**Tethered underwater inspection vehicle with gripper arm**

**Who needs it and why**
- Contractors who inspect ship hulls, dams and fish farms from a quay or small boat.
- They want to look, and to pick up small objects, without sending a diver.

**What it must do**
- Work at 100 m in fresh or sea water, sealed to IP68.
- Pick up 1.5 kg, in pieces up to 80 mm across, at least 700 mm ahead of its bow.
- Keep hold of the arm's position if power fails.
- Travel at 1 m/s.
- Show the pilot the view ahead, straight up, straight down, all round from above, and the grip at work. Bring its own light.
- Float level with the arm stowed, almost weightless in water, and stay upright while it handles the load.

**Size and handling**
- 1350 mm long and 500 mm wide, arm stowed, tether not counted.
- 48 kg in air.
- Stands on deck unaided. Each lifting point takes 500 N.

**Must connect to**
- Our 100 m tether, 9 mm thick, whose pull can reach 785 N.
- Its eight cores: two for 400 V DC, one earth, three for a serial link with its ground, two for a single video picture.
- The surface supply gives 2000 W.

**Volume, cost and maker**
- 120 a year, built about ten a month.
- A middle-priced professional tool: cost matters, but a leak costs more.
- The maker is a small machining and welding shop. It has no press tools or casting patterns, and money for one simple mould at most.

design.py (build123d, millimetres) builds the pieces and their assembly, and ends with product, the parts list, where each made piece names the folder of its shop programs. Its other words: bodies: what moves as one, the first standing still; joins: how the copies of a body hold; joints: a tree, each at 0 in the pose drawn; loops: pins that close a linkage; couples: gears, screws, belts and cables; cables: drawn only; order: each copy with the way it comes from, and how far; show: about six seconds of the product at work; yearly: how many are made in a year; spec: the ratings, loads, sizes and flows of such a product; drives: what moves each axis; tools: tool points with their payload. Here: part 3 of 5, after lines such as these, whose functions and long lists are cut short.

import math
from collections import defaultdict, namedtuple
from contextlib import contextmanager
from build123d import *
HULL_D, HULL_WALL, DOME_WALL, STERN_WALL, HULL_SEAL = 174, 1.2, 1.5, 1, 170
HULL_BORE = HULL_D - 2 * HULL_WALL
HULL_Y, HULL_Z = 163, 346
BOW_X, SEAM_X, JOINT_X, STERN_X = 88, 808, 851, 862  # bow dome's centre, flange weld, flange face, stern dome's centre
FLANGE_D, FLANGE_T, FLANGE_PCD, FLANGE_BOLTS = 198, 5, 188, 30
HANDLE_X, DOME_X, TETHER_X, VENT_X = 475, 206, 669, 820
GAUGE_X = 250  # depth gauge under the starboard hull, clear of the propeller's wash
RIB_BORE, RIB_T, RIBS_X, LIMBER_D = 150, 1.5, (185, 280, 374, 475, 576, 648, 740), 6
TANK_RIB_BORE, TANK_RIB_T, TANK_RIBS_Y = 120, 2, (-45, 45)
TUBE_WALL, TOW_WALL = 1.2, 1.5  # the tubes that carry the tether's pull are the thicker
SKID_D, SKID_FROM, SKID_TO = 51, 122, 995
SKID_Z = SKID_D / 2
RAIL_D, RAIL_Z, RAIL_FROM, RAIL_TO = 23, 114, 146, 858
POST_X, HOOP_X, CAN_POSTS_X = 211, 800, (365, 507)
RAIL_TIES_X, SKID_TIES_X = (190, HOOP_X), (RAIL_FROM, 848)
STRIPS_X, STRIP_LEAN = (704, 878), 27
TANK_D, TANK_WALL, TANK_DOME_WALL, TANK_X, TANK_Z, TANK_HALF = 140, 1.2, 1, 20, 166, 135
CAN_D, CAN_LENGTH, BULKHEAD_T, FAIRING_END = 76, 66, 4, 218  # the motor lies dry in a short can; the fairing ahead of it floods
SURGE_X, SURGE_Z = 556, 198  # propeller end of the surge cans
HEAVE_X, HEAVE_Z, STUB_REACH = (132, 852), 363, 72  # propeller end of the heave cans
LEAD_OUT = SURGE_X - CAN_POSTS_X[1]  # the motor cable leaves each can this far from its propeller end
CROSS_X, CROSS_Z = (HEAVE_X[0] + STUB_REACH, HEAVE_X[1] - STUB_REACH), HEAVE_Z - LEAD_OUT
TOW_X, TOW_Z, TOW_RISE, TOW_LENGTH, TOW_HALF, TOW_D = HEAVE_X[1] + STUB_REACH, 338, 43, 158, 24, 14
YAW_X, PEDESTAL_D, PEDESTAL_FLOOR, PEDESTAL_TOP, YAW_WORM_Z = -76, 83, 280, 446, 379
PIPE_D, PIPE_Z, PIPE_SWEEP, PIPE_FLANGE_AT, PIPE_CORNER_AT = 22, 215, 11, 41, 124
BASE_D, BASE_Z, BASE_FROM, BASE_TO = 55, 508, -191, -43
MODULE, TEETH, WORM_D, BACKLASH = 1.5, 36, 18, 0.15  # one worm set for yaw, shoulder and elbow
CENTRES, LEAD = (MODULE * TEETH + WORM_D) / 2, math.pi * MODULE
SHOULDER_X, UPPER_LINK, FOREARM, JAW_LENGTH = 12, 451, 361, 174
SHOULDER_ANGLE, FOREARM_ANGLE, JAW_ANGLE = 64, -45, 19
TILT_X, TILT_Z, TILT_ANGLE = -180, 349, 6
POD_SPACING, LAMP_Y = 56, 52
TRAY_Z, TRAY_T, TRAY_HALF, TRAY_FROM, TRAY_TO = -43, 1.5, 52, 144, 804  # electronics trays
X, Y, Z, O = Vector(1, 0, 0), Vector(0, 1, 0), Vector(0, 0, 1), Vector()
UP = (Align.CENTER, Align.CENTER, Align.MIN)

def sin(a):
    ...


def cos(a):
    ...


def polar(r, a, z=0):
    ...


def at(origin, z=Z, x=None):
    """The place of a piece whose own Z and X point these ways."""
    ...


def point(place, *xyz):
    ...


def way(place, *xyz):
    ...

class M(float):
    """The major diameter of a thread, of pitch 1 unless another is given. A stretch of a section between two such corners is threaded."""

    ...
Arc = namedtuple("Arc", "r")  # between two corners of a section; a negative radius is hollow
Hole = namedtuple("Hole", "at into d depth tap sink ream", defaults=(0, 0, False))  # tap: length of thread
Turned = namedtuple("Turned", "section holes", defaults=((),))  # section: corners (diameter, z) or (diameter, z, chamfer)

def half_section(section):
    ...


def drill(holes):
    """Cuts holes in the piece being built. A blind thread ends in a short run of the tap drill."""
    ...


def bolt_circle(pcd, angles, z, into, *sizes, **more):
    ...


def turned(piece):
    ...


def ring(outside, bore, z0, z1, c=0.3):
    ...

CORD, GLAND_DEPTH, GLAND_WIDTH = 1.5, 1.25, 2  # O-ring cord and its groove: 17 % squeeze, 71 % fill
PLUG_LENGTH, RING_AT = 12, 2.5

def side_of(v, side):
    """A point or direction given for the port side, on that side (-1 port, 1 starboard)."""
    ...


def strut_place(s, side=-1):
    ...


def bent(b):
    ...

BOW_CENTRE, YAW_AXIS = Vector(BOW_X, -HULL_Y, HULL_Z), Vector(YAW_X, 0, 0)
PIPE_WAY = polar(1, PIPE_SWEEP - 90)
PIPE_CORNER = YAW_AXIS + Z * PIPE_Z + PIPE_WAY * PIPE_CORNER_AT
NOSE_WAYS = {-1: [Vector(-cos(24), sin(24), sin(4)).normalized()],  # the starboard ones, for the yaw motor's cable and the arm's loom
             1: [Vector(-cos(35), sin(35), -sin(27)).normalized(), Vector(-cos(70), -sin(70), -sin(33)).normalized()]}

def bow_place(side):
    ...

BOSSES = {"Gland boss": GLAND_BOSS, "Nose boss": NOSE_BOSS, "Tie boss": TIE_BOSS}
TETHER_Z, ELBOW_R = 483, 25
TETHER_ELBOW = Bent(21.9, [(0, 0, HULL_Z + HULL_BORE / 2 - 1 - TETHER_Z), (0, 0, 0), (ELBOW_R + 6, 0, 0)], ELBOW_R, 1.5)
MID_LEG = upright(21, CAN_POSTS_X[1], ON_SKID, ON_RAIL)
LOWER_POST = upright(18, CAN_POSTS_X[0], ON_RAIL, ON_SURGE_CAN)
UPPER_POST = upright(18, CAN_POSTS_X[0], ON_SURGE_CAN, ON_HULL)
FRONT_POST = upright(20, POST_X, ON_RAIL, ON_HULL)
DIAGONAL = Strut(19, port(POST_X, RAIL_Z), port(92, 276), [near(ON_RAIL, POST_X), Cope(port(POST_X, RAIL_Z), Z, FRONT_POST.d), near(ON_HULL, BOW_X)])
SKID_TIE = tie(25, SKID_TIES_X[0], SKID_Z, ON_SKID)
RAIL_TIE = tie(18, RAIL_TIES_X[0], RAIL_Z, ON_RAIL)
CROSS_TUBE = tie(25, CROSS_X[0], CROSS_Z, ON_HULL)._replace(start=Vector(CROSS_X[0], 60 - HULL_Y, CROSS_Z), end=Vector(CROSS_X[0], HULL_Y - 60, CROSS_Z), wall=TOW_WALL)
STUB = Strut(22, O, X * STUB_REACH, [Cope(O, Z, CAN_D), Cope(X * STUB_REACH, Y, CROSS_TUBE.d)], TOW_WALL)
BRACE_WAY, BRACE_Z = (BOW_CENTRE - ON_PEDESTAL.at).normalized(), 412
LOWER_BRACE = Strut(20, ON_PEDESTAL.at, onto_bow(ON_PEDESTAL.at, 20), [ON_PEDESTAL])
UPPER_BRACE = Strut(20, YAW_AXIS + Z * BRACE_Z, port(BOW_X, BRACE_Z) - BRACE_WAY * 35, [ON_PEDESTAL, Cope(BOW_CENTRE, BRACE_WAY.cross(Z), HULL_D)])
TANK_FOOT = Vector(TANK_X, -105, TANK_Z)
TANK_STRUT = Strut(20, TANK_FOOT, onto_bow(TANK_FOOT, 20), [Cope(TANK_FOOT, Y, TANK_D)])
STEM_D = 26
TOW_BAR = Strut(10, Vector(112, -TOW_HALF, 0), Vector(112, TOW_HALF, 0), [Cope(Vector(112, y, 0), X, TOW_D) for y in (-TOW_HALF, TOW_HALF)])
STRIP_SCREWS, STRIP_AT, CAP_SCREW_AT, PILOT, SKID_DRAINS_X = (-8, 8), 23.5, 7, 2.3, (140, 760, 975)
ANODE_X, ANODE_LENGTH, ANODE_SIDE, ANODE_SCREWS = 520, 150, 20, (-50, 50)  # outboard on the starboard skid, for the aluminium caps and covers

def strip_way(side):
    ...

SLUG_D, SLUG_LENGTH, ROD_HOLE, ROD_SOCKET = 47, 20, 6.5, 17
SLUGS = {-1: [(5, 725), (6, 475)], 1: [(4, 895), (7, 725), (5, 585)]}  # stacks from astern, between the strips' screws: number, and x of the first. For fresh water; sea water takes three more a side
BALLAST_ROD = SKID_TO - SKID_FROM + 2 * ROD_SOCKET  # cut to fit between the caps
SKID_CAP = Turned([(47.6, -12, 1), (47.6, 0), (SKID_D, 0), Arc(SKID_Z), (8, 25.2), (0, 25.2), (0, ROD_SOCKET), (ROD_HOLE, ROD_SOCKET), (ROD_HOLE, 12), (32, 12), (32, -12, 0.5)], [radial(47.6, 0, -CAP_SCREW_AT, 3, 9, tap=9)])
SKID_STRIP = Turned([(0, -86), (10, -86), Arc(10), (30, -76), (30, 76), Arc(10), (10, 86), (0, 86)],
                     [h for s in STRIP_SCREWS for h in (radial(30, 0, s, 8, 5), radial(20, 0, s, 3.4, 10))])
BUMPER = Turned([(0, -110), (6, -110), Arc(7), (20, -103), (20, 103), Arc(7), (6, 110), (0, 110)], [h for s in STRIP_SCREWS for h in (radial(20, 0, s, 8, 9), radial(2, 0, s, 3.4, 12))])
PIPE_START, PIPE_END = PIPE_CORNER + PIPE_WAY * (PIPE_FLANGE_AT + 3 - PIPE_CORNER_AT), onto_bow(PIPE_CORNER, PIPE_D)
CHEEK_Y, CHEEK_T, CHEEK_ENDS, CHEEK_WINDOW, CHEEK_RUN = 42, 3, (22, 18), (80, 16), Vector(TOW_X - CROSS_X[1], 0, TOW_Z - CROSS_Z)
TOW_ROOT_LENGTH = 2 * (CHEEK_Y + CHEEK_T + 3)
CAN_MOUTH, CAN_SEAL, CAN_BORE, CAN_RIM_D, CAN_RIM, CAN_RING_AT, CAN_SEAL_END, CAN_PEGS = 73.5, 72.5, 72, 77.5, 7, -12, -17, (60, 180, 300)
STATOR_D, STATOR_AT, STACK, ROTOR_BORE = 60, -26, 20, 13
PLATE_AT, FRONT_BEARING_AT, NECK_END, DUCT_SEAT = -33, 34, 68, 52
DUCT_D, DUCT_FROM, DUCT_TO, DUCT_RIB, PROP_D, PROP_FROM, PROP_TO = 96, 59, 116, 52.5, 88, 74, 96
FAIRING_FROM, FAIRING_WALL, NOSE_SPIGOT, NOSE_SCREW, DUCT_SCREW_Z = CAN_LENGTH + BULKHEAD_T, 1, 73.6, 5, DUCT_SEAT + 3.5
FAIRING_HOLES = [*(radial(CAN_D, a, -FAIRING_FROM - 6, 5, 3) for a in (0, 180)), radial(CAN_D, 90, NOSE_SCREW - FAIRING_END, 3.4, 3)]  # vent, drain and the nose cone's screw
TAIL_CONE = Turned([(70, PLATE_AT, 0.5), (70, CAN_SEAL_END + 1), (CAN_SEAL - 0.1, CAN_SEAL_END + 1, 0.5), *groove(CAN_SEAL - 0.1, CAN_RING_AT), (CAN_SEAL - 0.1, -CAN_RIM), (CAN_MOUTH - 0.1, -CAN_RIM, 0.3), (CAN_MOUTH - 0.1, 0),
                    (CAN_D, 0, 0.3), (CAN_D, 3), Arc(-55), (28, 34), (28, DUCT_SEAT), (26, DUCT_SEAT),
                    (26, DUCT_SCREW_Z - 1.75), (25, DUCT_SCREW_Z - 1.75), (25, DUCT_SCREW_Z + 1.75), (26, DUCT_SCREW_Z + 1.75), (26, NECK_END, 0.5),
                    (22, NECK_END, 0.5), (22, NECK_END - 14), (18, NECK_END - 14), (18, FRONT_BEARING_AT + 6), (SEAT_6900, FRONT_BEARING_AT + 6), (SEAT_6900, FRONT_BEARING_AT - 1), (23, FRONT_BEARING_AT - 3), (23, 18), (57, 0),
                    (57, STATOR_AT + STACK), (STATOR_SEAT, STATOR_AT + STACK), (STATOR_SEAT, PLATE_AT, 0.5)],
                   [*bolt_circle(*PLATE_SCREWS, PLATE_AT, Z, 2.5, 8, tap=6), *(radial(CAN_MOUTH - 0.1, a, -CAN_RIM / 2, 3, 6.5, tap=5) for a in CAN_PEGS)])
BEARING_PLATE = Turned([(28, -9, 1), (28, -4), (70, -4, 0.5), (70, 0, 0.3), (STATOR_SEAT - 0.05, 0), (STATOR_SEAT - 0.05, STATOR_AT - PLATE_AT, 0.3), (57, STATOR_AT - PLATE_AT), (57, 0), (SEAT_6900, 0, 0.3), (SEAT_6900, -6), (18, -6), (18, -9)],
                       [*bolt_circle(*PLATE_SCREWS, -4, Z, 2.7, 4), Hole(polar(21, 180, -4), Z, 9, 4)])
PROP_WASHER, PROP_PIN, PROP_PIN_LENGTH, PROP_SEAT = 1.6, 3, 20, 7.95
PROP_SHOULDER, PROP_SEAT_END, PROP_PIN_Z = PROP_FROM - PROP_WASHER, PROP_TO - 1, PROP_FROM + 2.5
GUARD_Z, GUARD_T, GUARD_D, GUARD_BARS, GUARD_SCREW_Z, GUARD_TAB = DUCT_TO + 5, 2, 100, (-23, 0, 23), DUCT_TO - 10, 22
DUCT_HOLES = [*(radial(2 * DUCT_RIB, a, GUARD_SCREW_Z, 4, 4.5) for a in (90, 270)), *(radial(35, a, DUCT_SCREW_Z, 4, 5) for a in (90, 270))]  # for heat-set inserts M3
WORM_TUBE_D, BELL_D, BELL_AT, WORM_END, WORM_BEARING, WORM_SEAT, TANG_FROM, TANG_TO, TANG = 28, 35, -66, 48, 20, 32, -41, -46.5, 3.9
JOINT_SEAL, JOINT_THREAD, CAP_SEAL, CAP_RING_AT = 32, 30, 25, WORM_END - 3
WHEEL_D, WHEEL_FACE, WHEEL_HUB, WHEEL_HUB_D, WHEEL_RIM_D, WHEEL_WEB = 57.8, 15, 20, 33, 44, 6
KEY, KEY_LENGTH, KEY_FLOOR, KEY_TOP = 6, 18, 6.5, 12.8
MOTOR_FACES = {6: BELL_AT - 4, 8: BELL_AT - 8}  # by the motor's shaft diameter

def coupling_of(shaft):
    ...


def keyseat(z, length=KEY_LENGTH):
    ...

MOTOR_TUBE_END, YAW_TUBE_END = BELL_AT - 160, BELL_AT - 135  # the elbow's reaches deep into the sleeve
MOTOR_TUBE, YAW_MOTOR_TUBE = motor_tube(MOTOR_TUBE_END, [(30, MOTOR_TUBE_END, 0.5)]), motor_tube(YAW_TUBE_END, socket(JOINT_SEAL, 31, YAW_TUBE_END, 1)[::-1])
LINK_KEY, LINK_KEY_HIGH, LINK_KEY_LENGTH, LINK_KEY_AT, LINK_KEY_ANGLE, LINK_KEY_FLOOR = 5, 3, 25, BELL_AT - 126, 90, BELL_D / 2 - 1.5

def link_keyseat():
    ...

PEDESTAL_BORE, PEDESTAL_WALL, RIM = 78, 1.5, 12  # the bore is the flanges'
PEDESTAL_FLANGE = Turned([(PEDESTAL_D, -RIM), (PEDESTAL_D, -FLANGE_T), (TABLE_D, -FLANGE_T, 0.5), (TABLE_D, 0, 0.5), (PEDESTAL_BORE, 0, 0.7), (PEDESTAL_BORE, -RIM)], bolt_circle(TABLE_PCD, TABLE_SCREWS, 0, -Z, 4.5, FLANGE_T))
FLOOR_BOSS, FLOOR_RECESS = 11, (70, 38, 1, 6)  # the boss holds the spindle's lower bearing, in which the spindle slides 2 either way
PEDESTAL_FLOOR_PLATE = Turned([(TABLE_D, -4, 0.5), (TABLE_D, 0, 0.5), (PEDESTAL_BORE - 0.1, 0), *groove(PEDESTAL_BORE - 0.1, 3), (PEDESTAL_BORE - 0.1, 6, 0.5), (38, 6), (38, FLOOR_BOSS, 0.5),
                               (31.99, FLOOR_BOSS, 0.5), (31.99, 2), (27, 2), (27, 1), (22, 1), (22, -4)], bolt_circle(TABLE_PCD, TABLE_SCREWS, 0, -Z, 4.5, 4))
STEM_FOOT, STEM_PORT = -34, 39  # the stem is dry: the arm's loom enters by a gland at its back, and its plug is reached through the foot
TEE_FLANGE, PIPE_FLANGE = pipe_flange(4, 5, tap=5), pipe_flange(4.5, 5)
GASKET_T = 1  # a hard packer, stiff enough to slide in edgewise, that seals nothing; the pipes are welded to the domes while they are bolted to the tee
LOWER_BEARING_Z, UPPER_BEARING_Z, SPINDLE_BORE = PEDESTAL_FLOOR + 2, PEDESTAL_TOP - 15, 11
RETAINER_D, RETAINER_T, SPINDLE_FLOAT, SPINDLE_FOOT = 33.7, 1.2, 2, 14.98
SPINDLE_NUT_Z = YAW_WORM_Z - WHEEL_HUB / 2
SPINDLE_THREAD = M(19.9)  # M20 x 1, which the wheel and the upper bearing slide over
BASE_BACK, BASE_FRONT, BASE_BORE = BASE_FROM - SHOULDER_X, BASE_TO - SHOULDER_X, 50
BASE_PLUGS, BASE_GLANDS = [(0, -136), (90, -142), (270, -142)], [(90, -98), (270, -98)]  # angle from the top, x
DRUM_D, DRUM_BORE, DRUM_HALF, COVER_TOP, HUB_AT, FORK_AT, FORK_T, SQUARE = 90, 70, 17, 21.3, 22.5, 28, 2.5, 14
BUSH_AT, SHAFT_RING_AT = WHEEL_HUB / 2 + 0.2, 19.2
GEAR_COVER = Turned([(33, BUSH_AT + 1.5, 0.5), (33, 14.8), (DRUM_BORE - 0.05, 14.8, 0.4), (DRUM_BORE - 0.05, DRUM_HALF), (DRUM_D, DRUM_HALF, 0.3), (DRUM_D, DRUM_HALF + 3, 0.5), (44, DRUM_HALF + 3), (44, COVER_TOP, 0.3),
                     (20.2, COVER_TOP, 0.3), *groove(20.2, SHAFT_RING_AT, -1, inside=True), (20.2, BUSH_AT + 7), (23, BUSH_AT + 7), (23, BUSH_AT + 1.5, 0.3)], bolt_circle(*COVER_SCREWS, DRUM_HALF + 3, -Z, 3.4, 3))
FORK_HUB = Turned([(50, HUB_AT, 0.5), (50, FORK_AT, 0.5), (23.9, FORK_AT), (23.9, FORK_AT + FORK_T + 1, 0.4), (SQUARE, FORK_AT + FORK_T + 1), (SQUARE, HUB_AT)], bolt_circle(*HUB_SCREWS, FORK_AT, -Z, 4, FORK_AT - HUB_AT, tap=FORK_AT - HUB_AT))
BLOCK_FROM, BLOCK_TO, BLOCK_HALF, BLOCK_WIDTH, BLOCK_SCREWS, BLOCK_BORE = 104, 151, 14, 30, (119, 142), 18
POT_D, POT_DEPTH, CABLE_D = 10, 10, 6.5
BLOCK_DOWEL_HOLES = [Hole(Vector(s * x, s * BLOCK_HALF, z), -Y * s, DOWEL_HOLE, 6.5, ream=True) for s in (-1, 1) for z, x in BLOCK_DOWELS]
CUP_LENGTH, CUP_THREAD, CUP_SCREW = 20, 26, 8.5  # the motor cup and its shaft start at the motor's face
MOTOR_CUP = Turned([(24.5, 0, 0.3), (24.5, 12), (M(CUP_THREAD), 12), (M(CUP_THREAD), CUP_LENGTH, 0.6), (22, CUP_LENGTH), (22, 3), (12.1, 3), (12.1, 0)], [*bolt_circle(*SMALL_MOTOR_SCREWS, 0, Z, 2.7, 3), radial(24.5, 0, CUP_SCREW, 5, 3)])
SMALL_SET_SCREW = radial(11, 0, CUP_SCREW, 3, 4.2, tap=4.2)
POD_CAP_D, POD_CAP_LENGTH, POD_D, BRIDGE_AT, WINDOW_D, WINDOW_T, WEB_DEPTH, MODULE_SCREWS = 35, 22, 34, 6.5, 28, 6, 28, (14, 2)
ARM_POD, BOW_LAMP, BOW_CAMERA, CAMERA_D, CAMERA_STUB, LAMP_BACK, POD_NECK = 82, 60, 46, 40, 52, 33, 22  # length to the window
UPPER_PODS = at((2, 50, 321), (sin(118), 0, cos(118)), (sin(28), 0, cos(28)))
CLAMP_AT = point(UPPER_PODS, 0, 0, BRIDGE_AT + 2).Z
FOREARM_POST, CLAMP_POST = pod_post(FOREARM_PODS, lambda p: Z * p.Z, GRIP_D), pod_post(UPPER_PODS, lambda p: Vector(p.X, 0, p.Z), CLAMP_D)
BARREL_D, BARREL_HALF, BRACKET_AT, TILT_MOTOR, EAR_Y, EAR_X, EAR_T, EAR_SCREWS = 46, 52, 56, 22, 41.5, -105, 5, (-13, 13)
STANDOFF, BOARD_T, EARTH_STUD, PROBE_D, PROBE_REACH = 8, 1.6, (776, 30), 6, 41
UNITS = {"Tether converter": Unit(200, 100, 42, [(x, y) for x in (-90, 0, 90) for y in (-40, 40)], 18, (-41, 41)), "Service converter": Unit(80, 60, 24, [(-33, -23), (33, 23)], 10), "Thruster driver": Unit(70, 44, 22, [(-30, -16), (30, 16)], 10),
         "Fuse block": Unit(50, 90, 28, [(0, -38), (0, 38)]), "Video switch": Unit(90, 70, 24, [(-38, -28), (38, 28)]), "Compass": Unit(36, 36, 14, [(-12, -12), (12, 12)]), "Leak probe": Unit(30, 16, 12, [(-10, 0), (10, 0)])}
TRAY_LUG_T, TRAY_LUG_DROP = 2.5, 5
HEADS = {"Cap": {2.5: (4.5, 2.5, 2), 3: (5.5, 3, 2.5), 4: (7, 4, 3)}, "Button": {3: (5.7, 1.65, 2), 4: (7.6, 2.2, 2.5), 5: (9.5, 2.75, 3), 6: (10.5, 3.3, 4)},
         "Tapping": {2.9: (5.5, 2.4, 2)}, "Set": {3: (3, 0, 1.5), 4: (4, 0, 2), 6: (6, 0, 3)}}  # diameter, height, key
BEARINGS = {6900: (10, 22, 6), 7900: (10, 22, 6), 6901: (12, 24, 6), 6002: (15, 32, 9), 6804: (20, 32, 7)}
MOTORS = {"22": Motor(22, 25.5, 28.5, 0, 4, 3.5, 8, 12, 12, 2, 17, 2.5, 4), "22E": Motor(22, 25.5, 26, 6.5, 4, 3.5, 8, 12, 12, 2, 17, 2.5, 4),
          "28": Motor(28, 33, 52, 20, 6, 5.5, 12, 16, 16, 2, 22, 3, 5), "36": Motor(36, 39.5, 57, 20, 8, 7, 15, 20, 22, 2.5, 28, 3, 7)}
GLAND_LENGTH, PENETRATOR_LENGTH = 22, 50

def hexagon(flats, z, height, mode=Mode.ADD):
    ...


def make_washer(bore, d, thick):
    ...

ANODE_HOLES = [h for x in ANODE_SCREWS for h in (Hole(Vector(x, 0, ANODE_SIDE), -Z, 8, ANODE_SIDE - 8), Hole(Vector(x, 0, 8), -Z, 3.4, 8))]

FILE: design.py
def make_bearing(number, inner):
    bore, d, wide = BEARINGS[number]
    race = bore + 0.32 * (d - bore)
    return make_washer(bore, race, wide) if inner else turned(Turned([(d, 0, 0.3), (d, wide, 0.3), (race + 0.5, wide), (race + 0.5, 0)]))


def make_lip_seal(bore, d):
    """The open side, at +z, faces the pressure."""
    return turned(Turned([(d, 0, 0.5), (d, 7), (d - 2.4, 7), (d - 2.4, 2), (bore + 3.6, 2), (bore + 3.6, 6.5), (bore + 2.4, 6.5), (bore, 5), (bore + 1.6, 2), (bore + 1.6, 0)]))


def make_bush():
    return turned(Turned([(30, 0), (30, 1.5), (23, 1.5), (23, 7, 0.3), (20.04, 7), (20.04, 0, 0.3)]))


def make_key():
    with BuildPart() as key:
        extrude(keyseat(0), KEY)
    return key.part


def make_long_key():
    with BuildPart() as key:
        with Locations((KEY_FLOOR, 0, 0)):
            Box(KEY, KEY, WHEEL_HUB, align=(Align.MIN, Align.CENTER, Align.CENTER))
    return key.part


def make_link_key():
    with BuildPart() as key:
        extrude(link_keyseat(), LINK_KEY_HIGH)
    return key.part


def make_circlip():
    with BuildPart() as clip:
        with BuildSketch():
            Circle(7.6)
            with Locations((0, -6.5)):
                Rectangle(10, 4)
            Circle(5.75, mode=Mode.SUBTRACT)
            with Locations((0, -7)):
                Rectangle(3.3, 6, mode=Mode.SUBTRACT)
        extrude(amount=1)
    return clip.part


def make_retaining_ring():
    with BuildPart() as clip:
        with BuildSketch():
            Circle(RETAINER_D / 2)
            Circle(RETAINER_D / 2 - 2.6, mode=Mode.SUBTRACT)
            with Locations((0, -RETAINER_D / 2)):
                Rectangle(8, 10, mode=Mode.SUBTRACT)
        extrude(amount=RETAINER_T)
    return clip.part


def make_spindle_nut():
    with BuildPart() as nut:
        add(turned(SPINDLE_NUT))
        with PolarLocations(16, 4):
            Box(4, 4, 12, mode=Mode.SUBTRACT)
    return nut.part


def motor_holes(size):
    m = MOTORS[size]
    return bolt_circle(m.pcd, 4, 0, -Z, m.screw, m.deep, tap=m.deep)


def make_motor(size):
    m = MOTORS[size]
    end = -m.gear - m.can
    with BuildPart() as motor:
        revolve(half_section([(0, end), (m.d - 0.3, end, 0.8), (m.d - 0.3, -m.gear), (m.d, -m.gear), (m.d, 0, 0.4), (m.boss, 0), (m.boss, m.boss_h), (m.shaft + 0.2, m.boss_h), (m.shaft + 0.2, -m.deep), (0, -m.deep)]), Axis.Z)
        if m.encoder:
            with Locations((0, 0, end - m.encoder)):
                Cylinder(min(0.45 * m.d, 11), m.encoder, align=UP)
                Box(15, 5, 8)  # six-way plug
        else:
            with Locations((0.25 * m.d, 0, end), (-0.25 * m.d, 0, end)):
                Box(0.5, 2, 8)  # terminals
        drill(motor_holes(size))
    return motor.part


def make_motor_shaft(size):
    m = MOTORS[size]
    with BuildPart() as shaft:
        revolve(half_section([(0, -m.deep), (m.shaft, -m.deep), (m.shaft, m.reach, 0.4), (0, m.reach)]), Axis.Z)
        with Locations((m.flat, 0, m.reach - m.cut)):
            Box(m.shaft, m.shaft, m.cut, align=UP, mode=Mode.SUBTRACT)
    return shaft.part


def make_stator():
    with BuildPart() as stator:
        revolve(half_section([(56, -4.5, 1), (56, 0), (STATOR_D, 0), (STATOR_D, STACK), (56, STACK), (56, STACK + 4.5, 1), (45, STACK + 4.5, 1), (45, STACK), (43, STACK), (43, 0), (45, 0), (45, -4.5, 1)]), Axis.Z)
        with PolarLocations(24.5, 18):
            Box(8, 1, 60, mode=Mode.SUBTRACT)  # between the coils
    return stator.part


def make_rotor():
    with BuildPart() as rotor:
        revolve(half_section(ring(41.8, ROTOR_BORE, -2, STACK + 2)), Axis.Z)
        with PolarLocations(20.9, 20):
            Box(4, 0.5, 60, mode=Mode.SUBTRACT)  # between the magnets
    return rotor.part


SPINDLE_NUT = Turned([(32, 0, 0.5), (32, 6, 1), (SPINDLE_THREAD, 6), (SPINDLE_THREAD, 0)])
GLAND = Turned([(M(12, 1.5), -8, 0.7), (M(12, 1.5), 0), (13, 0), (13, 16), Arc(7), (9, GLAND_LENGTH), (CABLE_D, GLAND_LENGTH), (CABLE_D, -8)])
PENETRATOR = Turned([(M(16, 1.5), -10, 0.7), (M(16, 1.5), 0), (19, 0), (19, 24, 1), (13, 24), (13, 44), Arc(7), (9, PENETRATOR_LENGTH), (CABLE_D, PENETRATOR_LENGTH), (CABLE_D, -10)])
TETHER_SOCKET = Turned([(0, -12), (M(24, 1.5), -12, 0.7), (M(24, 1.5), 0), (33, 0, 0.5), (33, 13, 0.5), (M(30, 1.5), 13), (M(30, 1.5), 25, 0.7), (0, 25)])
TETHER_PLUG = Turned([(38, 15, 1), (38, 31, 1.5), (27.5, 31), (27.5, 55, 1.5), (16, 55), (16, 70), Arc(7), (12, 76), (9, 76), (9, 60), (0, 60), (0, 25), (M(30, 1.5), 25), (M(30, 1.5), 15)])
PORT_PLUG = Turned([(0, -8), (M(12, 1.5), -8, 0.7), (M(12, 1.5), 0), (17, 0), (17, 2), (12, 2), (12, 10), (0, 10)])
TIE_PLUG = Turned([(0, -8), (M(8, 1.25), -8, 0.6), (M(8, 1.25), 0), (12, 0), (12, 8), (0, 8)])
STEM_PLUG = Turned([(0, -10), (M(20, 1.5), -10, 0.8), (M(20, 1.5), 0), (25, 0), (25, 4, 0.8), (0, 4)])
DEPTH_GAUGE = Turned([(0, -8), (M(12, 1.5), -8, 0.7), (M(12, 1.5), 0), (17, 0), (17, 16, 1), (3, 16), (3, 10), (0, 10)])


def fitting(body, *hexagons):
    with BuildPart() as part:
        for sizes in hexagons:
            hexagon(*sizes)
        Cylinder(5, 200, mode=Mode.SUBTRACT)
        revolve(half_section(body.section), Axis.Z)
    return part.part


def make_gland():
    return fitting(GLAND, (15, 0, 4), (15, 7, 9))


def make_penetrator():
    return fitting(PENETRATOR, (24, 0, 10), (15, 27, 4), (15, 34, 10))


def make_tether_socket():
    return turned(TETHER_SOCKET)


def make_tether_plug():
    return fitting(TETHER_PLUG, (18, 60, 10))


def make_port_plug():
    return fitting(PORT_PLUG, (17, 2, 8))


def make_tie_plug():
    return fitting(TIE_PLUG, (13, 2, 6))


def make_stem_plug():
    with BuildPart() as screw:
        add(turned(STEM_PLUG))
        hexagon(10, 4, -7.5, Mode.SUBTRACT)
    return screw.part


def make_depth_gauge():
    return fitting(DEPTH_GAUGE, (17, 1, 8))


def make_tether_elbow():
    return bent(TETHER_ELBOW)


HOOK_R, HOOK_LENGTH, HOOK_WIRE, HOOK_MOUTH = 12, 50, 6, (10, 34)


def make_snap_hook():
    with BuildPart() as hook:
        with BuildLine() as path:
            Line((HOOK_MOUTH[0], -HOOK_R), (0, -HOOK_R))
            CenterArc((0, 0), HOOK_R, 270, -180)
            Line((0, HOOK_R), (HOOK_LENGTH, HOOK_R))
            CenterArc((HOOK_LENGTH, 0), HOOK_R, 90, -180)
            Line((HOOK_LENGTH, -HOOK_R), (HOOK_MOUTH[1], -HOOK_R))
        with BuildSketch(Plane.YZ.offset(HOOK_MOUTH[0])):
            with Locations((-HOOK_R, 0)):
                Circle(HOOK_WIRE / 2)
        sweep(path=path.wire())
    return hook.part


def make_hook_gate():
    """The sprung wire across the hook's mouth."""
    with BuildPart() as gate:
        with Locations(at((HOOK_MOUTH[0], -HOOK_R, 0), X)):
            Cylinder(0.75, HOOK_MOUTH[1] - HOOK_MOUTH[0], align=UP)
    return gate.part


def make_cable_clip():
    with BuildPart() as clip:
        with BuildSketch():
            SlotCenterToCenter(10, 17)
            with Locations((17, 0), (-17, 0)):
                Rectangle(8, 5)
            SlotCenterToCenter(10, 9, mode=Mode.SUBTRACT)
        extrude(amount=4, both=True)
    return clip.part


POTS = {"Potting": (CABLE_D, POT_D), "Spindle potting": (CABLE_D, SPINDLE_BORE), "Post potting": (7, UPPER_POST.d - 2 * TUBE_WALL), "Stub potting": (7, STUB.d - 2 * TOW_WALL)}  # the cable, and the bore that the resin shuts


def make_potting(name):
    cable_d, bore = POTS[name]
    return make_washer(cable_d, bore - 0.1, POT_DEPTH)


MODULE_HOLES = bolt_circle(*MODULE_SCREWS, 0, Z, 2.5, 4, tap=4)
CAMERA_HIGH, CAMERA_RING = 11, 12.5
POD_CAMERA = Turned([(0, 0), (24.5, 0, 0.5), (24.5, CAMERA_HIGH), (14, CAMERA_HIGH), (14, 21, 0.5), (9, 21), Arc(-8), (0, 19.6)])
POD_LAMP = Turned([(0, 0), (24, 0), (24, 21), (22, 21), (9, 8), (7, 8), Arc(3.6), (0, 10.8)], MODULE_HOLES)
DOME_CAMERA_HOLES = [Hole(O, Z, 6, 9, tap=9)]


def make_pod_camera():
    return turned(POD_CAMERA)


def make_pod_lamp():
    return turned(POD_LAMP)


def make_dome_camera():
    with BuildPart() as camera:
        Box(24, 22, 18, align=UP)
        fillet(camera.edges().filter_by(Axis.Z), 3)
        with Locations(at((12, 0, 8), X)):
            Cylinder(6, 7, align=UP)
        drill(DOME_CAMERA_HOLES)
    return camera.part


def unit_holes(name):
    return [Hole(Vector(x, y, 0), Z, 3, 6, tap=6) for x, y in UNITS[name].screws]


def make_unit(name):
    """A cased module with a terminal strip across each end of its lid, and fins and fans between them."""
    u = UNITS[name]
    with BuildPart() as unit:
        Box(u.length, u.width, u.height - 6, align=UP)
        fillet(unit.edges().filter_by(Axis.Z), 2)
        with Locations(*[(s * (u.length / 2 - 6), 0, u.height - 6) for s in (-1, 1)]):
            Box(8, u.width - 8, 6, align=UP)
        if u.fins:
            with Locations((0, 0, u.height - 6)):
                with GridLocations(0, 6, 1, u.width // 6):
                    Box(u.length - 28, 1.5, u.fins, align=UP)
        for x in u.fans:
            with BuildSketch(Plane.XY.offset(u.height - 6 + u.fins)):
                with Locations((x, 0)):
                    RectangleRounded(80, 80, 4)
                    Circle(38, mode=Mode.SUBTRACT)
                    Circle(16)
            extrude(amount=25)
        if name == "Leak probe":  # its electrodes reach down to the hull's floor
            Cylinder(PROBE_D / 2, PROBE_REACH, align=(Align.CENTER, Align.CENTER, Align.MAX))
        drill(unit_holes(name))
    return unit.part


# ---------------------------------------------------------------- assembly: each copy's place, body, joins and step
# Screws, set screws and the worm caps go in with threadlocker; the sealed screw-in ends are greased, and their O-rings keep them from shaking loose.
places, bodies, joins, order, screw_sizes, ring_sizes = defaultdict(list), defaultdict(list), [], [], {}, {}
benches, SIDES = [order], {-1: "port", 1: "starboard"}
FLIP = Rot(180, 0, 0)


def copy_of(name, place, body, **joined):
    places[name].append(place)
    copy = f"{name}-{len(places[name])}"
    bodies[body].append(copy)
    joins.extend([copy, other, how] for how, others in joined.items() for other in ([others] if isinstance(others, str) else others))
    return copy


def step(copies, come=None, travel=30, **more):
    benches[-1].append({"put": copies, **({"from": [round(v, 5) for v in come.normalized()], "travel": travel} if come else {}), **more})


def put(name, place, body="frame", come=None, travel=30, **joined):
    """Adds a copy in a step of its own. It comes from a direction, or from its own +Z (1) or -Z (-1)."""
    copy = copy_of(name, place, body, **joined)
    step([copy], way(place, 0, 0, come) if isinstance(come, int) else come, travel)
    return copy


@contextmanager
def group(name):
    """What is put inside is built aside."""
    benches.append([])
    yield ["@" + name]
    order.append({"group": name, "steps": benches.pop()})


def thread_name(kind, d):
    return f"{d:g}" if kind == "Tapping" else f"M{d:g}"


def screws(kind, length, frame, holes, body="frame", lift=0, painted=False, way_out=None):
    """A screw in each hole, bearing lift outside its mouth. In tight places way_out gives each its path."""
    ways = defaultdict(list)
    for h in holes:
        size = max(m for m in HEADS[kind] if m <= h.d)
        name = f"{'Painted ' + kind.lower() if painted else kind} screw {thread_name(kind, size)}x{length}"
        screw_sizes[name] = kind, size, length, painted
        place = frame * at(h.at - h.into * lift, -h.into)
        if way_out:
            step([copy_of(name, place, body)], path=[list(move) for move in way_out(place.position)])
        else:
            ways[tuple(round(v, 5) + 0 for v in way(place, 0, 0, 1))].append(copy_of(name, place, body))
    for come, copies in ways.items():
        step(copies, Vector(come), length + 4)


def o_ring(bore, place, z, body="frame", come=1, cord=CORD, travel=25):
    name = f"O-ring {bore:g}x{cord:g}"
    ring_sizes[name] = bore, cord
    return put(name, place * Pos(0, 0, z), body, come, travel)


def plug_ring(bore, place, z=0, body="frame"):
    """The O-ring of a plug that screws in toward -z."""
    return o_ring(bore - 2 * GLAND_DEPTH, place, z - RING_AT, body, -1, travel=45)


def bearing(number, place, outer, inner, come, travel=30, seat=(), shaft=()):
    rings = [copy_of(f"Bearing {number} outer", place, outer, press=seat), copy_of(f"Bearing {number} inner", place, inner, press=shaft)]
    step(rings, way(place, 0, 0, come), travel)
    return rings[1]


def gear_motor(size, face, case_body, shaft_body, turn=0):
    pair = [copy_of(f"Gear motor {size}", face, case_body), copy_of(f"Motor shaft {size}", face * Rot(0, 0, turn), shaft_body)]
    step(pair)
    return pair


def pot(name, place, body, into):
    # The resin is poured round a cable that is drawn through first; cables have no step of their own
    step([copy_of(name, place, body, glue=into)], in_place="poured")

def boss(name, centre, outward, foot, on, body="frame"):
    """Welds a boss into a wall, and gives the place of its outer face."""
    place = at(centre + outward * foot, outward)
    put(name, place, body, 1, 15, weld=on)
    return place * Pos(0, 0, BOSSES[name].section[1][1])


# The welded frame. Pedestal, gear drums, hull flanges and thruster cans are small weldments first, whose seats are bored before they go on.
def weld_hull(side):
    axis, bow, title = Vector(0, side * HULL_Y, HULL_Z), side_of(BOW_CENTRE, side), SIDES[side].capitalize()
    crown = axis + Z * HULL_D / 2
    with group(f"{SIDES[side]} flange") as flange_unit:
        flange = put("Hull flange", at(axis + X * JOINT_X, X, Z))
        fittings.append(("Vent plug", boss("Gland boss", axis + X * VENT_X, -Z, HULL_SEAL / 2, flange)))
    with group(f"{SIDES[side]} hull") as unit:
        tube = put(f"{title} hull tube", Pos(bow))
        for x in RIBS_X:
            put("Front rib" if x == RIBS_X[0] else "Hull rib", at(axis + X * x, X, Y), come=1, travel=SEAM_X - x + 5, weld=tube)
        for s in SIDES:
            put("Tray lug", at(axis + X * (TRAY_TO - TRAY_T - TRAY_LUG_T / 2), X * s, Y * s) * Pos(0, 0, -TRAY_LUG_T / 2), come=X, weld=tube)
        nose = put(f"{title} bow dome", bow_place(side), come=1, weld=tube)
        step(flange_unit, X)
        joins.append([flange, tube, "weld"])
        put("Handle", Pos(crown + X * HANDLE_X), come=1, weld=tube)
        fittings.extend(("Penetrator", boss("Nose boss", bow, out, HULL_D / 2 - 8, nose)) for out in NOSE_WAYS[side])
        if side < 0:
            put("Dome boss", DOME, come=1, weld=tube)
            elbow = put("Tether elbow", Pos(TETHER_X, -HULL_Y, TETHER_Z), come=1, weld=tube)
            put("Tether adapter", TETHER, come=1, weld=elbow)
            put("Hull stud", HULL_EARTH, come=1, travel=15, weld=tube)
        else:
            fittings.append(("Depth gauge", boss("Gland boss", axis + X * GAUGE_X, -Z, HULL_SEAL / 2, tube)))
    return unit, tube, nose


def both_sides(name, s, come, travel=30, **welds):
    return {side: put(name, strut_place(s, side), come=side_of(come, side), travel=travel, weld=[w[side] for w in welds.values()]) for side in SIDES}


def weld_on(these, those):
    joins.extend([these[side], those[side], "weld"] for side in SIDES)


@contextmanager
def weld_can(name, can, turn):
    """A thruster's can, bulkhead and fairing; turn puts the nose cone's screw inboard. Its stubs or posts go on before the can is bored for its seal."""
    with group(f"{name} can") as unit:
        cans[name] = put("Thruster can", can)
        bulkhead = put("Bulkhead", can * Pos(0, 0, -FAIRING_FROM), come=-1, weld=cans[name])
        fairings[name] = can * Rot(0, 0, turn)
        yield unit, put("Fairing", fairings[name], come=-1, weld=bulkhead)


def pair(copy):
    return dict.fromkeys(SIDES, copy)


DOME = Pos(DOME_X, -HULL_Y, HULL_Z + HULL_D / 2) * Rot(0, 0, 180)
TETHER = at((TETHER_X + ELBOW_R, -HULL_Y, TETHER_Z), X)
HULL_EARTH = at(Vector(SEAM_X - 18, -HULL_Y, HULL_Z) + (Z - Y).normalized() * (HULL_BORE / 2 - 0.1), Y - Z, -X)  # inside the port hull, by its mouth
SURGE = {side: at((SURGE_X, side * HULL_Y, SURGE_Z), X, Z) for side in SIDES}
HEAVE = [Pos(x, 0, HEAVE_Z) * Rot(0, 0, a) for x, a in zip(HEAVE_X, (0, 180))]
TOW = at((TOW_X, 0, TOW_Z), (-sin(TOW_RISE), 0, cos(TOW_RISE)), X)
ALONG_WORM = at((0, -CENTRES, 0), X, Y)
YAW = at(YAW_AXIS + Z * YAW_WORM_Z, -Z, -Y)
fittings, fairings, cans, lead_tubes = [], {}, {}, {}

hull_units, hulls, bows = ({side: weld for side, weld in zip(SIDES, each)} for each in zip(*map(weld_hull, SIDES)))
with group("pedestal") as pedestal_unit:
    pedestal = put("Pedestal tube", at(YAW.position, Z, Y))
    put("Pedestal flange", Pos(YAW_X, 0, PEDESTAL_TOP), come=1, weld=pedestal)
    put("Pedestal flange", Pos(YAW_X, 0, PEDESTAL_FLOOR) * FLIP, come=1, weld=pedestal)
    put("Worm tube", YAW * ALONG_WORM, come=-1, travel=90, weld=pedestal)
    for side in SIDES:
        put("Ear", at((EAR_X, side * (EAR_Y - EAR_T), TILT_Z), Y * side), come=-X, weld=pedestal)
    braces = [both_sides(name, s, BRACE_WAY, on=pair(pedestal)) for name, s in (("Lower brace", LOWER_BRACE), ("Upper brace", UPPER_BRACE))]
with group("bow tank") as tank_unit:
    tank = put("Tank tube", at((TANK_X, -TANK_HALF, TANK_Z), Z, Y))
    for y in TANK_RIBS_Y:
        put("Tank rib", at((TANK_X, y - TANK_RIB_T / 2, TANK_Z), Y), come=Y * y, travel=TANK_HALF, weld=tank)
    for side in SIDES:
        put("Tank dome", at((TANK_X, side * TANK_HALF, TANK_Z), Y * side), come=1, weld=tank)
    tank_struts = both_sides("Tank strut", TANK_STRUT, BOW_CENTRE - TANK_FOOT, on=pair(tank))
with group("tow eye") as tow_unit:
    tow_eye = put("Tow eye", TOW)
    put("Tow bar", TOW * strut_place(TOW_BAR), come=way(TOW, -1, 0, 0), travel=TOW_LENGTH, weld=tow_eye)
with group("upper frame") as upper_frame:
    step(hull_units[-1])
    spans = [Pos(x, 0, 0) * Rot(0, 0, a) * Pos(-CROSS_X[0], 0, 0) * strut_place(CROSS_TUBE) for x, a in zip(CROSS_X, (0, 180))]
    cross_tubes = [put("Cross tube", place, come=Y, weld=list(hulls.values())) for place in spans]
    cheeks = [put("Tow cheek", at((CROSS_X[1], y, CROSS_Z), Y, CHEEK_RUN), come=Y, travel=HULL_Y, weld=cross_tubes[1]) for y in (-CHEEK_Y - CHEEK_T, CHEEK_Y)]
    step(hull_units[1], Y)
    for name, can, turn, cross_tube in zip(("fore heave", "aft heave"), HEAVE, (0, 180), cross_tubes):
        with weld_can(name, can, turn) as (can_unit, _):
            lead_tubes[name] = put("Stub", can * Pos(0, 0, -LEAD_OUT), come=way(can, 1, 0, 0), weld=[cross_tube, cans[name]])
            if name == "aft heave":
                tow_stub = put("Stub", Pos(HEAVE_X[1], 0, TOW_Z), come=X, weld=cans[name])
        step(can_unit, way(can, -1, 0, 0))
    put("Tow root", TOW * at((0, -TOW_ROOT_LENGTH / 2, 0), X, Y), come=Y, travel=TOW_ROOT_LENGTH, weld=[tow_stub, tow_eye, *cheeks])
    step(tow_unit, way(TOW, 1, 0, 0))
    step(pedestal_unit, -X)
    step(tank_unit, Vector(TANK_X - BOW_X, 0, TANK_Z - HULL_Z))
    for tubes in (*braces, tank_struts):
        weld_on(tubes, bows)
    for side in SIDES:
        out, up = side_of(PIPE_WAY, side), side_of(PIPE_END - PIPE_CORNER, side)
        with group(f"{SIDES[side]} bow pipe") as pipe_unit:
            pipe = put("Bow pipe", at(side_of(PIPE_CORNER, side), out.cross(up), out), weld=bows[side])
            put("Pipe flange", at(YAW_AXIS + Z * PIPE_Z + out * (PIPE_FLANGE_AT + GASKET_T), out, Z), come=-1, weld=pipe)
        step(pipe_unit, -X)

skids = {-1: put("Port skid", Pos(SKID_FROM, -HULL_Y, SKID_Z))}
skid_ties = [put("Skid tie", Pos(x - SKID_TIES_X[0], 0, 0) * strut_place(SKID_TIE), come=Y, weld=skids[-1]) for x in SKID_TIES_X]
skids[1] = put("Starboard skid", Pos(SKID_FROM, HULL_Y, SKID_Z), come=Y, weld=skid_ties)
mid_legs = both_sides("Mid leg", MID_LEG, Z, on=skids)
with group("rails") as rail_unit:
    rails = {-1: put("Rail", Pos(RAIL_FROM, -HULL_Y, RAIL_Z))}
    rail_ties = [put("Rail tie", Pos(x - RAIL_TIES_X[0], 0, 0) * strut_place(RAIL_TIE), come=Y, weld=rails[-1]) for x in RAIL_TIES_X]
    rails[1] = put("Rail", Pos(RAIL_FROM, HULL_Y, RAIL_Z), come=Y, weld=rail_ties)
    fittings.extend(("Tie plug", boss("Tie boss", Vector(x, 0, RAIL_Z), -Z, 5, tube)) for x, tube in zip(RAIL_TIES_X, rail_ties))
step(rail_unit, Z)
weld_on(rails, skids)
weld_on(rails, mid_legs)
front_posts = both_sides("Front post", FRONT_POST, Z, on=rails, under=hulls)
both_sides("Diagonal", DIAGONAL, Z - X, on=rails, against=front_posts, under=hulls)
put("Hoop", at((HOOP_X, 0, RAIL_Z), X, Y), come=Z, weld=[*rails.values(), *hulls.values()])
for side, title in SIDES.items():
    name = f"{title} surge"
    with weld_can(name, SURGE[side], 90 - 90 * side) as (can_unit, fairing):
        for x, tube in zip(CAN_POSTS_X, (fairing, cans[name])):
            shift = Pos(x - CAN_POSTS_X[0], 0, 0)
            put("Lower post", shift * strut_place(LOWER_POST, side), come=-Z, weld=[tube, rails[side]])
            lead_tubes[name] = put("Upper post", shift * strut_place(UPPER_POST, side), come=Z, weld=[tube, hulls[side]])
    step(can_unit, Z)
step(upper_frame, Z, 60)
for side in SIDES:
    put("Hull grommet", at((CAN_POSTS_X[1], side * HULL_Y, HULL_Z - HULL_BORE / 2 + 0.35)), come=1, travel=10, snap=hulls[side])

# Plugs, penetrators, the depth gauge and the tether socket are screwed home while their tails still hang free in the open hulls.
for name, place in fittings:
    put(name, place, come=1, travel=30)
put("Tether socket", TETHER * Pos(0, 0, 33), come=1, travel=15)

# Ballast, skid caps, rubbing strips and anode
for side in SIDES:
    axis, out = Vector(0, side * HULL_Y, SKID_Z), strip_way(side)
    with group(f"{SIDES[side]} ballast") as ballast_unit:
        put("Ballast rod", at(axis + X * (SKID_TO + ROD_SOCKET), X))
        for count, first in SLUGS[side]:
            put("Lock nut M6", at(axis + X * (first + count * SLUG_LENGTH), X), come=-1, travel=BALLAST_ROD)
            for k in range(count)[::-1]:
                put("Ballast slug", at(axis + X * (first + k * SLUG_LENGTH), X), come=-1, travel=BALLAST_ROD)
            put("Lock nut M6", at(axis + X * first, -X), come=1, travel=BALLAST_ROD)
    for x, end in ((SKID_TO, X), (SKID_FROM, -X)):
        if x == SKID_FROM:
            step(ballast_unit, -X, BALLAST_ROD)
        cap = at(axis + X * x, end, out)
        put("Skid cap", cap, come=1, travel=15)
        screws("Button", 8, cap, SKID_CAP.holes, lift=SKID_Z - SKID_CAP.section[0][0] / 2, painted=True)
    for x in STRIPS_X:
        strip = at(axis + X * x + out * STRIP_AT, X, out)
        put("Rubbing strip", strip, come=out)
        screws("Tapping", 13, strip, SKID_STRIP.holes[1::2], painted=True)
strip = at((SKID_TIES_X[0] - (SKID_TIE.d + BUMPER.section[3][0]) / 2, 0, SKID_Z), Y, -X)
put("Bumper", strip, come=-X)
screws("Tapping", 16, strip, BUMPER.holes[1::2], painted=True)
ANODE = at((ANODE_X, HULL_Y + SKID_D / 2, SKID_Z), Y, X)  # on a patch that is left bare of paint
put("Anode", ANODE, come=1)
screws("Tapping", 13, ANODE, ANODE_HOLES[1::2])


# Thrusters. Each can is potted off from the hulls, so that a worn shaft seal drowns one motor and no more.
def fit_thruster(name, can, hand, guarded):
    plate = can * Pos(0, 0, PLATE_AT)
    put("Can grommet", can * at((CAN_BORE / 2 - 0.75, 0, -LEAD_OUT), -X), come=1, travel=10, snap=cans[name])
    pot("Stub potting" if "heave" in name else "Post potting", can * at((CAN_D / 2 + 6, 0, -LEAD_OUT), X), "frame", lead_tubes[name])
    with group(f"{name} rotor") as rotor_unit:
        shaft = put("Propeller shaft", can, name)
        rotor = put("Thruster rotor", can * Pos(0, 0, STATOR_AT), name, -1, 40, press=shaft)
    with group(f"{name} bearing plate") as plate_unit:
        seat = put("Bearing plate", plate)
        bearing(6900, plate * Pos(0, 0, -6), "frame", name, 1, seat=seat, shaft=shaft)
        put("Motor plug", plate * MOTOR_PLUG, come=1, travel=8, glue=seat)
    with group(f"{name} drive") as drive_unit:
        cone = put("Tail cone", can)
        bearing(6900, can * Pos(0, 0, FRONT_BEARING_AT), "frame", name, -1, 80, cone)
        stator = put("Thruster stator", can * Pos(0, 0, STATOR_AT), come=-1, travel=40, press=cone)
        step(rotor_unit, way(can, 0, 0, -1), 145)
        step(plate_unit, way(can, 0, 0, -1), 15)
        screws("Cap", 8, plate, BEARING_PLATE.holes[:-1])
        for z in (NECK_END - 14, NECK_END - 7):
            put("Lip seal 10x22", can * Pos(0, 0, z), come=1, travel=55, press=cone)
        o_ring(CAN_SEAL - 2 * GLAND_DEPTH, can, CAN_RING_AT, come=-1, travel=45)
        put("Washer M8", can * Pos(0, 0, PROP_SHOULDER), name, 1, 40)
        put("Dowel 3x20", can * at((-PROP_PIN_LENGTH / 2, 0, PROP_PIN_Z), X), name, 1, 20, press=shaft)
    step(drive_unit, way(can, 0, 0, 1), 50)
    screws("Set", 6, can, TAIL_CONE.holes[-len(CAN_PEGS):], lift=2, painted=True)
    front = fairings[name] * Pos(0, 0, -FAIRING_END) * FLIP
    step([copy_of("Nose cone", front, "frame")], **({"path": [[0, 0, -70], [-300, 0, 0]]} if can is HEAVE[0] else {"come": way(front, 0, 0, 1), "travel": 15}))
    screws("Button", 6, fairings[name], FAIRING_HOLES[2:], painted=True)
    with group(f"{name} duct") as duct_unit:
        duct = put("Duct", can)
        for h in DUCT_HOLES:
            put("Insert", can * at(h.at, -h.into), come=1, travel=6, press=duct)  # knurled, and melted in
    step(duct_unit, way(can, 0, 0, 1), 55)
    inserts = [h._replace(d=3) for h in DUCT_HOLES]
    screws("Set", 5, can, inserts[2:])
    put(f"{hand} propeller", can, name, 1, 45)
    put("Propeller washer", can * Pos(0, 0, PROP_TO), name, 1, 25)
    put("Lock nut M6", can * Pos(0, 0, PROP_TO + PROP_WASHER), name, 1, 25)
    if guarded:
        put("Guard", can * Pos(0, 0, GUARD_Z), come=1)
        screws("Button", 6, can, inserts[:2], lift=GUARD_T, painted=True)
    return [stator, rotor]


MOTOR_PLUG = at(BEARING_PLATE.holes[-1].at, -Z)
THRUSTERS = {"port surge": (SURGE[-1], "Left", False), "starboard surge": (SURGE[1], "Right", False), "fore heave": (HEAVE[0], "Left", True), "aft heave": (HEAVE[1], "Right", True)}
motors = {name: fit_thruster(name, *sizes) for name, sizes in THRUSTERS.items()}

# The arm
SHOULDER = at((SHOULDER_X, 0, BASE_Z + CENTRES), -Y, X)
UPPER = at(SHOULDER.position, (cos(SHOULDER_ANGLE), 0, sin(SHOULDER_ANGLE)), X)
ELBOW = at(point(UPPER, CENTRES, 0, UPPER_LINK), Y, way(UPPER, 0, 0, 1))
FORE = at(ELBOW.position, (cos(FOREARM_ANGLE), 0, sin(FOREARM_ANGLE)), Z)
GEARS = {"yaw": (YAW, 90, "frame", "turret"), "shoulder": (SHOULDER, SHOULDER_ANGLE, "turret", "upper link"),
         "elbow": (ELBOW, SHOULDER_ANGLE - FOREARM_ANGLE, "upper link", "forearm")}  # frame, the wheel's angle, housing's body, wheel's body
meshes = defaultdict(dict)


def worm_frames(joint):
    gear, angle, housing, _ = GEARS[joint]
    return gear * ALONG_WORM, -TEETH * angle % 360, housing, f"{joint} worm"


def fit_worm(joint):
    tube, turn, housing, worm = worm_frames(joint)
    seat = f"Worm tube-{list(GEARS).index(joint) + 1}"
    put("Lip seal 10x19", tube * Pos(0, 0, -WORM_SEAT - 7), housing, 1, 90, press=seat)
    for z in (-WORM_SEAT, -WORM_BEARING - 6):
        bearing(7900, tube * Pos(0, 0, z), housing, worm, 1, 85, seat)


def screw_in_worm(joint):
    tube, turn, housing, worm = worm_frames(joint)
    meshes[joint]["worm"] = copy_of("Worm", tube * Rot(0, 0, turn), worm)
    step([meshes[joint]["worm"]], way(tube, 0, 0, 1), 100, lead=LEAD, at=list(tube.position))
    for z in (WORM_BEARING, WORM_SEAT - 6):
        bearing(7900, tube * Pos(0, 0, z), housing, worm, 1, seat=f"Worm tube-{list(GEARS).index(joint) + 1}", shaft=meshes[joint]["worm"])
    with group(f"{joint} worm cap") as cap_unit:
        put("Worm cap", tube, housing)
        o_ring(CAP_SEAL - 2 * GLAND_DEPTH, tube, CAP_RING_AT, housing, -1)
    step(cap_unit, way(tube, 0, 0, 1), 25)


def couple_motor(joint, size, clock=0):
    tube, turn, housing, worm = worm_frames(joint)
    m = MOTORS[size]
    motors[joint] = gear_motor(size, tube * Pos(0, 0, MOTOR_FACES[m.shaft]) * Rot(0, 0, clock), housing, worm, turn - clock)
    return m, tube * Rot(0, 0, turn), worm


def fit_coupling(name, m, place, worm):
    put(name, place, worm, 1)
    screws("Set", 4, place, coupling_of(m.shaft).holes, worm, lift=m.flat - m.shaft / 2 - 3.5)
    put("Coupling disc", place, worm, 1, 10)  # stuck on with grease


def fit_motor_tube(joint, name, clock):
    # At the elbow the tube carries the link's twist, so it goes in with strong threadlocker. It is drawn home at the angle clock, but any angle will do:
    # the elbow is set parallel to the shoulder afterwards, in a jig, while the upper tube is bonded into the sleeve.
    tube, turn, housing, worm = worm_frames(joint)
    tube *= Rot(0, 0, clock)
    with group(f"{joint} motor") as motor_unit:
        fit_coupling("Small coupling", *couple_motor(joint, "28", clock))
        motor_tube = put(name, tube, housing, 1, 190)
        screws("Cap", 20, tube, MOTOR_TUBE.holes, housing)
        o_ring(JOINT_SEAL - 2 * GLAND_DEPTH, tube, BELL_AT + RING_AT, housing)
    step(motor_unit, way(tube, 0, 0, -1), 30)
    return motor_tube


def fit_gear(joint):
    """Wheel, shaft, worm, covers and hubs of the shoulder or the elbow."""
    gear, angle, housing, link = GEARS[joint]
    wheel = gear * Rot(0, 0, angle)
    fit_worm(joint)
    with group(f"{joint} wheel") as wheel_unit:
        put("Wheel shaft", wheel, link)
        put("Long key", wheel, link, way(wheel, 1, 0, 0), 10)
        meshes[joint]["wheel"] = put("Worm wheel", wheel, link, 1, 45)
    step(wheel_unit, way(gear, 0, 0, 1), 60)
    screw_in_worm(joint)
    for k, (cover, hub) in enumerate(((gear, wheel), (gear * Rot(0, 180, 0), wheel * FLIP))):
        o_ring(DRUM_BORE, cover, DRUM_HALF - 0.6, housing)
        with group(f"{joint} cover {k + 1}") as cover_unit:
            seat = put("Gear cover", cover, housing)
            put("Bush", cover * Pos(0, 0, BUSH_AT), housing, -1, 15, press=seat)
            o_ring(20, cover, SHAFT_RING_AT, housing)
        step(cover_unit, way(cover, 0, 0, 1), 25)
        screws("Button", 6, cover, GEAR_COVER.holes, housing, painted=True)
        put("Thrust washer", cover * Pos(0, 0, COVER_TOP), housing, 1, 15)
        put("Elbow hub" if joint == "elbow" else "Fork hub", hub, link, 1, 15)


def fit_fork(joint):
    gear, angle, housing, link = GEARS[joint]
    for hub in (gear * Rot(0, 0, angle), gear * Rot(0, 0, angle) * FLIP):
        put("Fork plate", hub * Pos(0, 0, FORK_AT), link, 1, 15)
        screws("Button", 8, hub, FORK_HUB.holes, link, lift=FORK_T, painted=True)
        screws("Button", 8, hub, [Hole(Vector(x, 0, BLOCK_HALF), -Z, 5, 0) for x in BLOCK_SCREWS], link, lift=FORK_T, painted=True)
        put("Large washer M6", hub * Pos(0, 0, FORK_AT + FORK_T + 1), link, 1, 10)
        screws("Button", 12, hub, [Hole(Z * (FORK_AT + FORK_T + 1), -Z, 6, 0)], link, lift=1.6, painted=True)


def weld_pods(link, pods, post_name, post, on, body):
    """Post, entry cap, bridge and twin cap of a camera and lamp pair."""
    entry, twin = link * pods, link * pods * Pos(POD_SPACING, 0, 0) * Rot(0, 0, 180)
    foot = link * strut_place(post)
    stem = put(post_name, foot, body, way(foot, 1, 0, 0), weld=on)
    cap = put("Entry cap", entry, body, way(foot, 1, 0, 0), weld=stem)
    bridge = put("Pod bridge", entry * Pos(0, 0, BRIDGE_AT), body, way(entry, 1, 0, 0), weld=cap)
    put("Pod cap", twin, body, way(entry, 1, 0, 0), weld=bridge)
    return entry, twin


def fit_pod(place, body, barrel, bezel, module, back, front):
    """The barrel is screwed home first. A camera is then turned level from the front, and held there by a rubber ring that the window squeezes.
    The thin leads of pods and tilt drive are given as many turns backward before their housings are screwed together."""
    web = place * Pos(0, 0, front - WEB_DEPTH)
    with group(f"pod {len(places['Window']) + 1}") as pod_unit:
        put(barrel, place, body)
        if module == "Pod lamp":
            put(module, web, body, 1, 35)
            screws("Cap", 6, web, MODULE_HOLES, body, lift=3)
        plug_ring(JOINT_SEAL, place, back, body)
    step(pod_unit, way(place, 0, 0, 1), 15)
    if module == "Pod camera":
        put(module, web, body, 1, 35)
        put("Camera ring", web * Pos(0, 0, CAMERA_HIGH), body, 1, 25)
    o_ring(WINDOW_D, place, front - 3, body)
    put("Window", place * Pos(0, 0, front), body, 1, 10)
    put(bezel, place * Pos(0, 0, front), body, 1, 20)


def dowel_block(link, body, block):
    for h in BLOCK_DOWEL_HOLES:
        put("Dowel 4x8", link * at(h.at - h.into * FORK_T, h.into), body, -1, 10, press=block)


def fit_pods(entry, twin, body):
    for place, module in ((entry, "Pod camera"), (twin, "Pod lamp")):
        fit_pod(place, body, "Pod body", "Pod bezel", module, POD_CAP_LENGTH, ARM_POD)
    put("Penetrator", entry * Pos(0, 0, -POD_NECK) * FLIP, body, 1, 15)


def fit_cup(name, face, case_body, shaft_name, shaft_body, size):
    """A 22 mm gear motor in its cup, with the shaft that it drives and that shaft's bearing."""
    with group(f"{name} motor") as unit:
        motors[name] = gear_motor(size, face, case_body, shaft_body)
        put("Motor cup", face, case_body, 1)
        screws("Cap", 6, face, [h._replace(into=-Z) for h in MOTOR_CUP.holes[:-1]], case_body, lift=3)
        shaft = put(shaft_name, face, shaft_body, 1)
        screws("Set", 3, face, [SMALL_SET_SCREW], shaft_body, lift=-1)
        bearing(6901, face * Pos(0, 0, CUP_LENGTH), case_body, shaft_body, 1)
        put("Circlip", face * Pos(0, 0, CUP_LENGTH + 6), shaft_body, 1, 10, snap=shaft)
    return unit, shaft


BASE = SHOULDER * ALONG_WORM
SPINDLE_AT = Pos(YAW.position)
TABLE = Pos(YAW_X, 0, PEDESTAL_TOP)
with group("turntable") as table_unit:
    turntable = put("Turntable", TABLE)
    bearing(6804, Pos(YAW_X, 0, UPPER_BEARING_Z), "frame", "turret", -1, seat=turntable)
    put("Retaining ring", Pos(YAW_X, 0, UPPER_BEARING_Z - RETAINER_T), come=-1, travel=10, snap=turntable)
    for z in (-4, 3):
        put("Lip seal 25x40", TABLE * Pos(0, 0, z), come=1, press=turntable)
    o_ring(PEDESTAL_BORE - 2 * GLAND_DEPTH, TABLE, -3.5, come=-1)
with group("turret") as turret_unit:
    base = put("Base tube", BASE, "turret")
    spindle = put("Spindle", SPINDLE_AT, "turret", -1, weld=base)
    ports = [boss("Gland boss", point(BASE, 0, 0, x - SHOULDER_X), way(BASE, *polar(1, a)), BASE_BORE / 2, base, "turret") for a, x in BASE_PLUGS + BASE_GLANDS]
    base_nose = put("Base nose", BASE, "turret", 1, 20, weld=base)
    with group("shoulder housing") as housing_unit:
        drum = put("Gear drum", SHOULDER, "turret")
        put("Worm tube", BASE, "turret", -1, 90, weld=[drum, base_nose])
    step(housing_unit, X, 20)
    pot("Spindle potting", Pos(YAW_X, 0, BASE_Z - BASE_D / 2 - POT_DEPTH - 0.5), "turret", spindle)
    fit_gear("shoulder")
    for k, place in enumerate(ports):
        put("Port plug" if k < len(BASE_PLUGS) else "Cable gland", place, "turret", 1, 10)
    step(table_unit, -Z, 180)
    put("Spindle spacer", SPINDLE_AT, "turret", -1, 150)
    put("Key", SPINDLE_AT * Pos(0, 0, 1), "turret", X, 10)
    meshes["yaw"]["wheel"] = put("Worm wheel", SPINDLE_AT, "turret", -1, 110)
    put("Spindle nut", Pos(YAW_X, 0, SPINDLE_NUT_Z) * FLIP, "turret", 1, 90)

FLOOR = Pos(YAW_X, 0, PEDESTAL_FLOOR)
with group("pedestal floor") as floor_unit:
    floor = put("Pedestal floor", FLOOR)
    stem = put("Stem", Pos(YAW_X, 0, PIPE_Z), come=-1, weld=floor)
    outs = [side_of(PIPE_WAY, side) for side in SIDES]
    for out in outs:
        tee_arm = put("Tee arm", at(YAW_AXIS + Z * PIPE_Z, Z, out), come=out, weld=stem)
        put("Tee flange", at(YAW_AXIS + Z * PIPE_Z + out * PIPE_FLANGE_AT, -out, Z), come=out, weld=tee_arm)
    STEM_GLAND = boss("Gland boss", YAW_AXIS + Z * (PIPE_Z + STEM_PORT), X, STEM_D / 4, stem)
    put("Cable gland", STEM_GLAND, come=1, travel=10)
    bearing(6002, Pos(YAW_X, 0, LOWER_BEARING_Z), "frame", "turret", 1, seat=floor)
    o_ring(PEDESTAL_BORE - 2 * GLAND_DEPTH, FLOOR, 3)
step(floor_unit, path=[[0, 0, -FLOOR_BOSS - 1], [-100, 0, 0]])
for side, out in zip(SIDES, outs):
    flange = at(YAW_AXIS + Z * PIPE_Z + out * PIPE_FLANGE_AT, out, Z)
    put("Gasket", flange, come=side_of(polar(1, PIPE_SWEEP + 180), side), travel=50)
    screws("Cap", 10, flange * Pos(0, 0, GASKET_T), PIPE_FLANGE.holes, painted=True, way_out=lambda p: [out * 20, Z * (PIPE_Z - p.Z + math.copysign(19, p.Z - PIPE_Z + 1)), -X * 150])
screws("Cap", 14, FLOOR * FLIP, PEDESTAL_FLOOR_PLATE.holes, lift=4, painted=True)
for h in PEDESTAL_FLOOR_PLATE.holes:
    put("Painted nut M4", FLOOR * Pos(h.at + Z * FLANGE_T), come=1, travel=8)
fit_worm("yaw")
step(turret_unit, Z, 170)

screws("Cap", 14, TABLE * FLIP, PEDESTAL_FLANGE.holes, lift=FLANGE_T, painted=True,
       way_out=lambda p: [-Z * 14.5, *([X * 104, Z * 200] if p.X > YAW_X + 40 else [Y * math.copysign(40, p.Y), Z * 200])])
# The spindle's tail has dropped out of the stem's foot: there it is plugged to the gland's, and both are pushed back in.
STEM_JOINT = Pos(YAW_X, 4, PIPE_Z - 8)
put("Loom plug", STEM_JOINT, come=-1, travel=60)
put("Stem plug", Pos(YAW_X, 0, PIPE_Z + STEM_FOOT) * FLIP, come=1, travel=12)
screw_in_worm("yaw")
fit_motor_tube("yaw", "Yaw motor tube", 180)
YAW_CAP = YAW * ALONG_WORM * Pos(0, 0, YAW_TUBE_END) * FLIP
with group("yaw motor cap") as cap_unit:
    put("Motor cap", YAW_CAP)
    plug_ring(JOINT_SEAL, YAW_CAP)
step(cap_unit, Y, 15)
put("Cable gland", YAW_CAP * Pos(0, 0, 12), come=1, travel=12)

with group("upper pods") as pods_unit:
    CLAMP = UPPER * Pos(0, 0, CLAMP_AT)
    clamp = put("Pod clamp", CLAMP, "upper link")
    upper_pods = weld_pods(UPPER, UPPER_PODS, "Clamp post", CLAMP_POST, clamp, "upper link")
    fit_pods(*upper_pods, "upper link")
with group("upper root") as root_unit:
    block = put("Fork block", UPPER, "upper link")
    upper_tube = put("Upper tube", UPPER, "upper link", 1, weld=block)
    dowel_block(UPPER, "upper link", block)
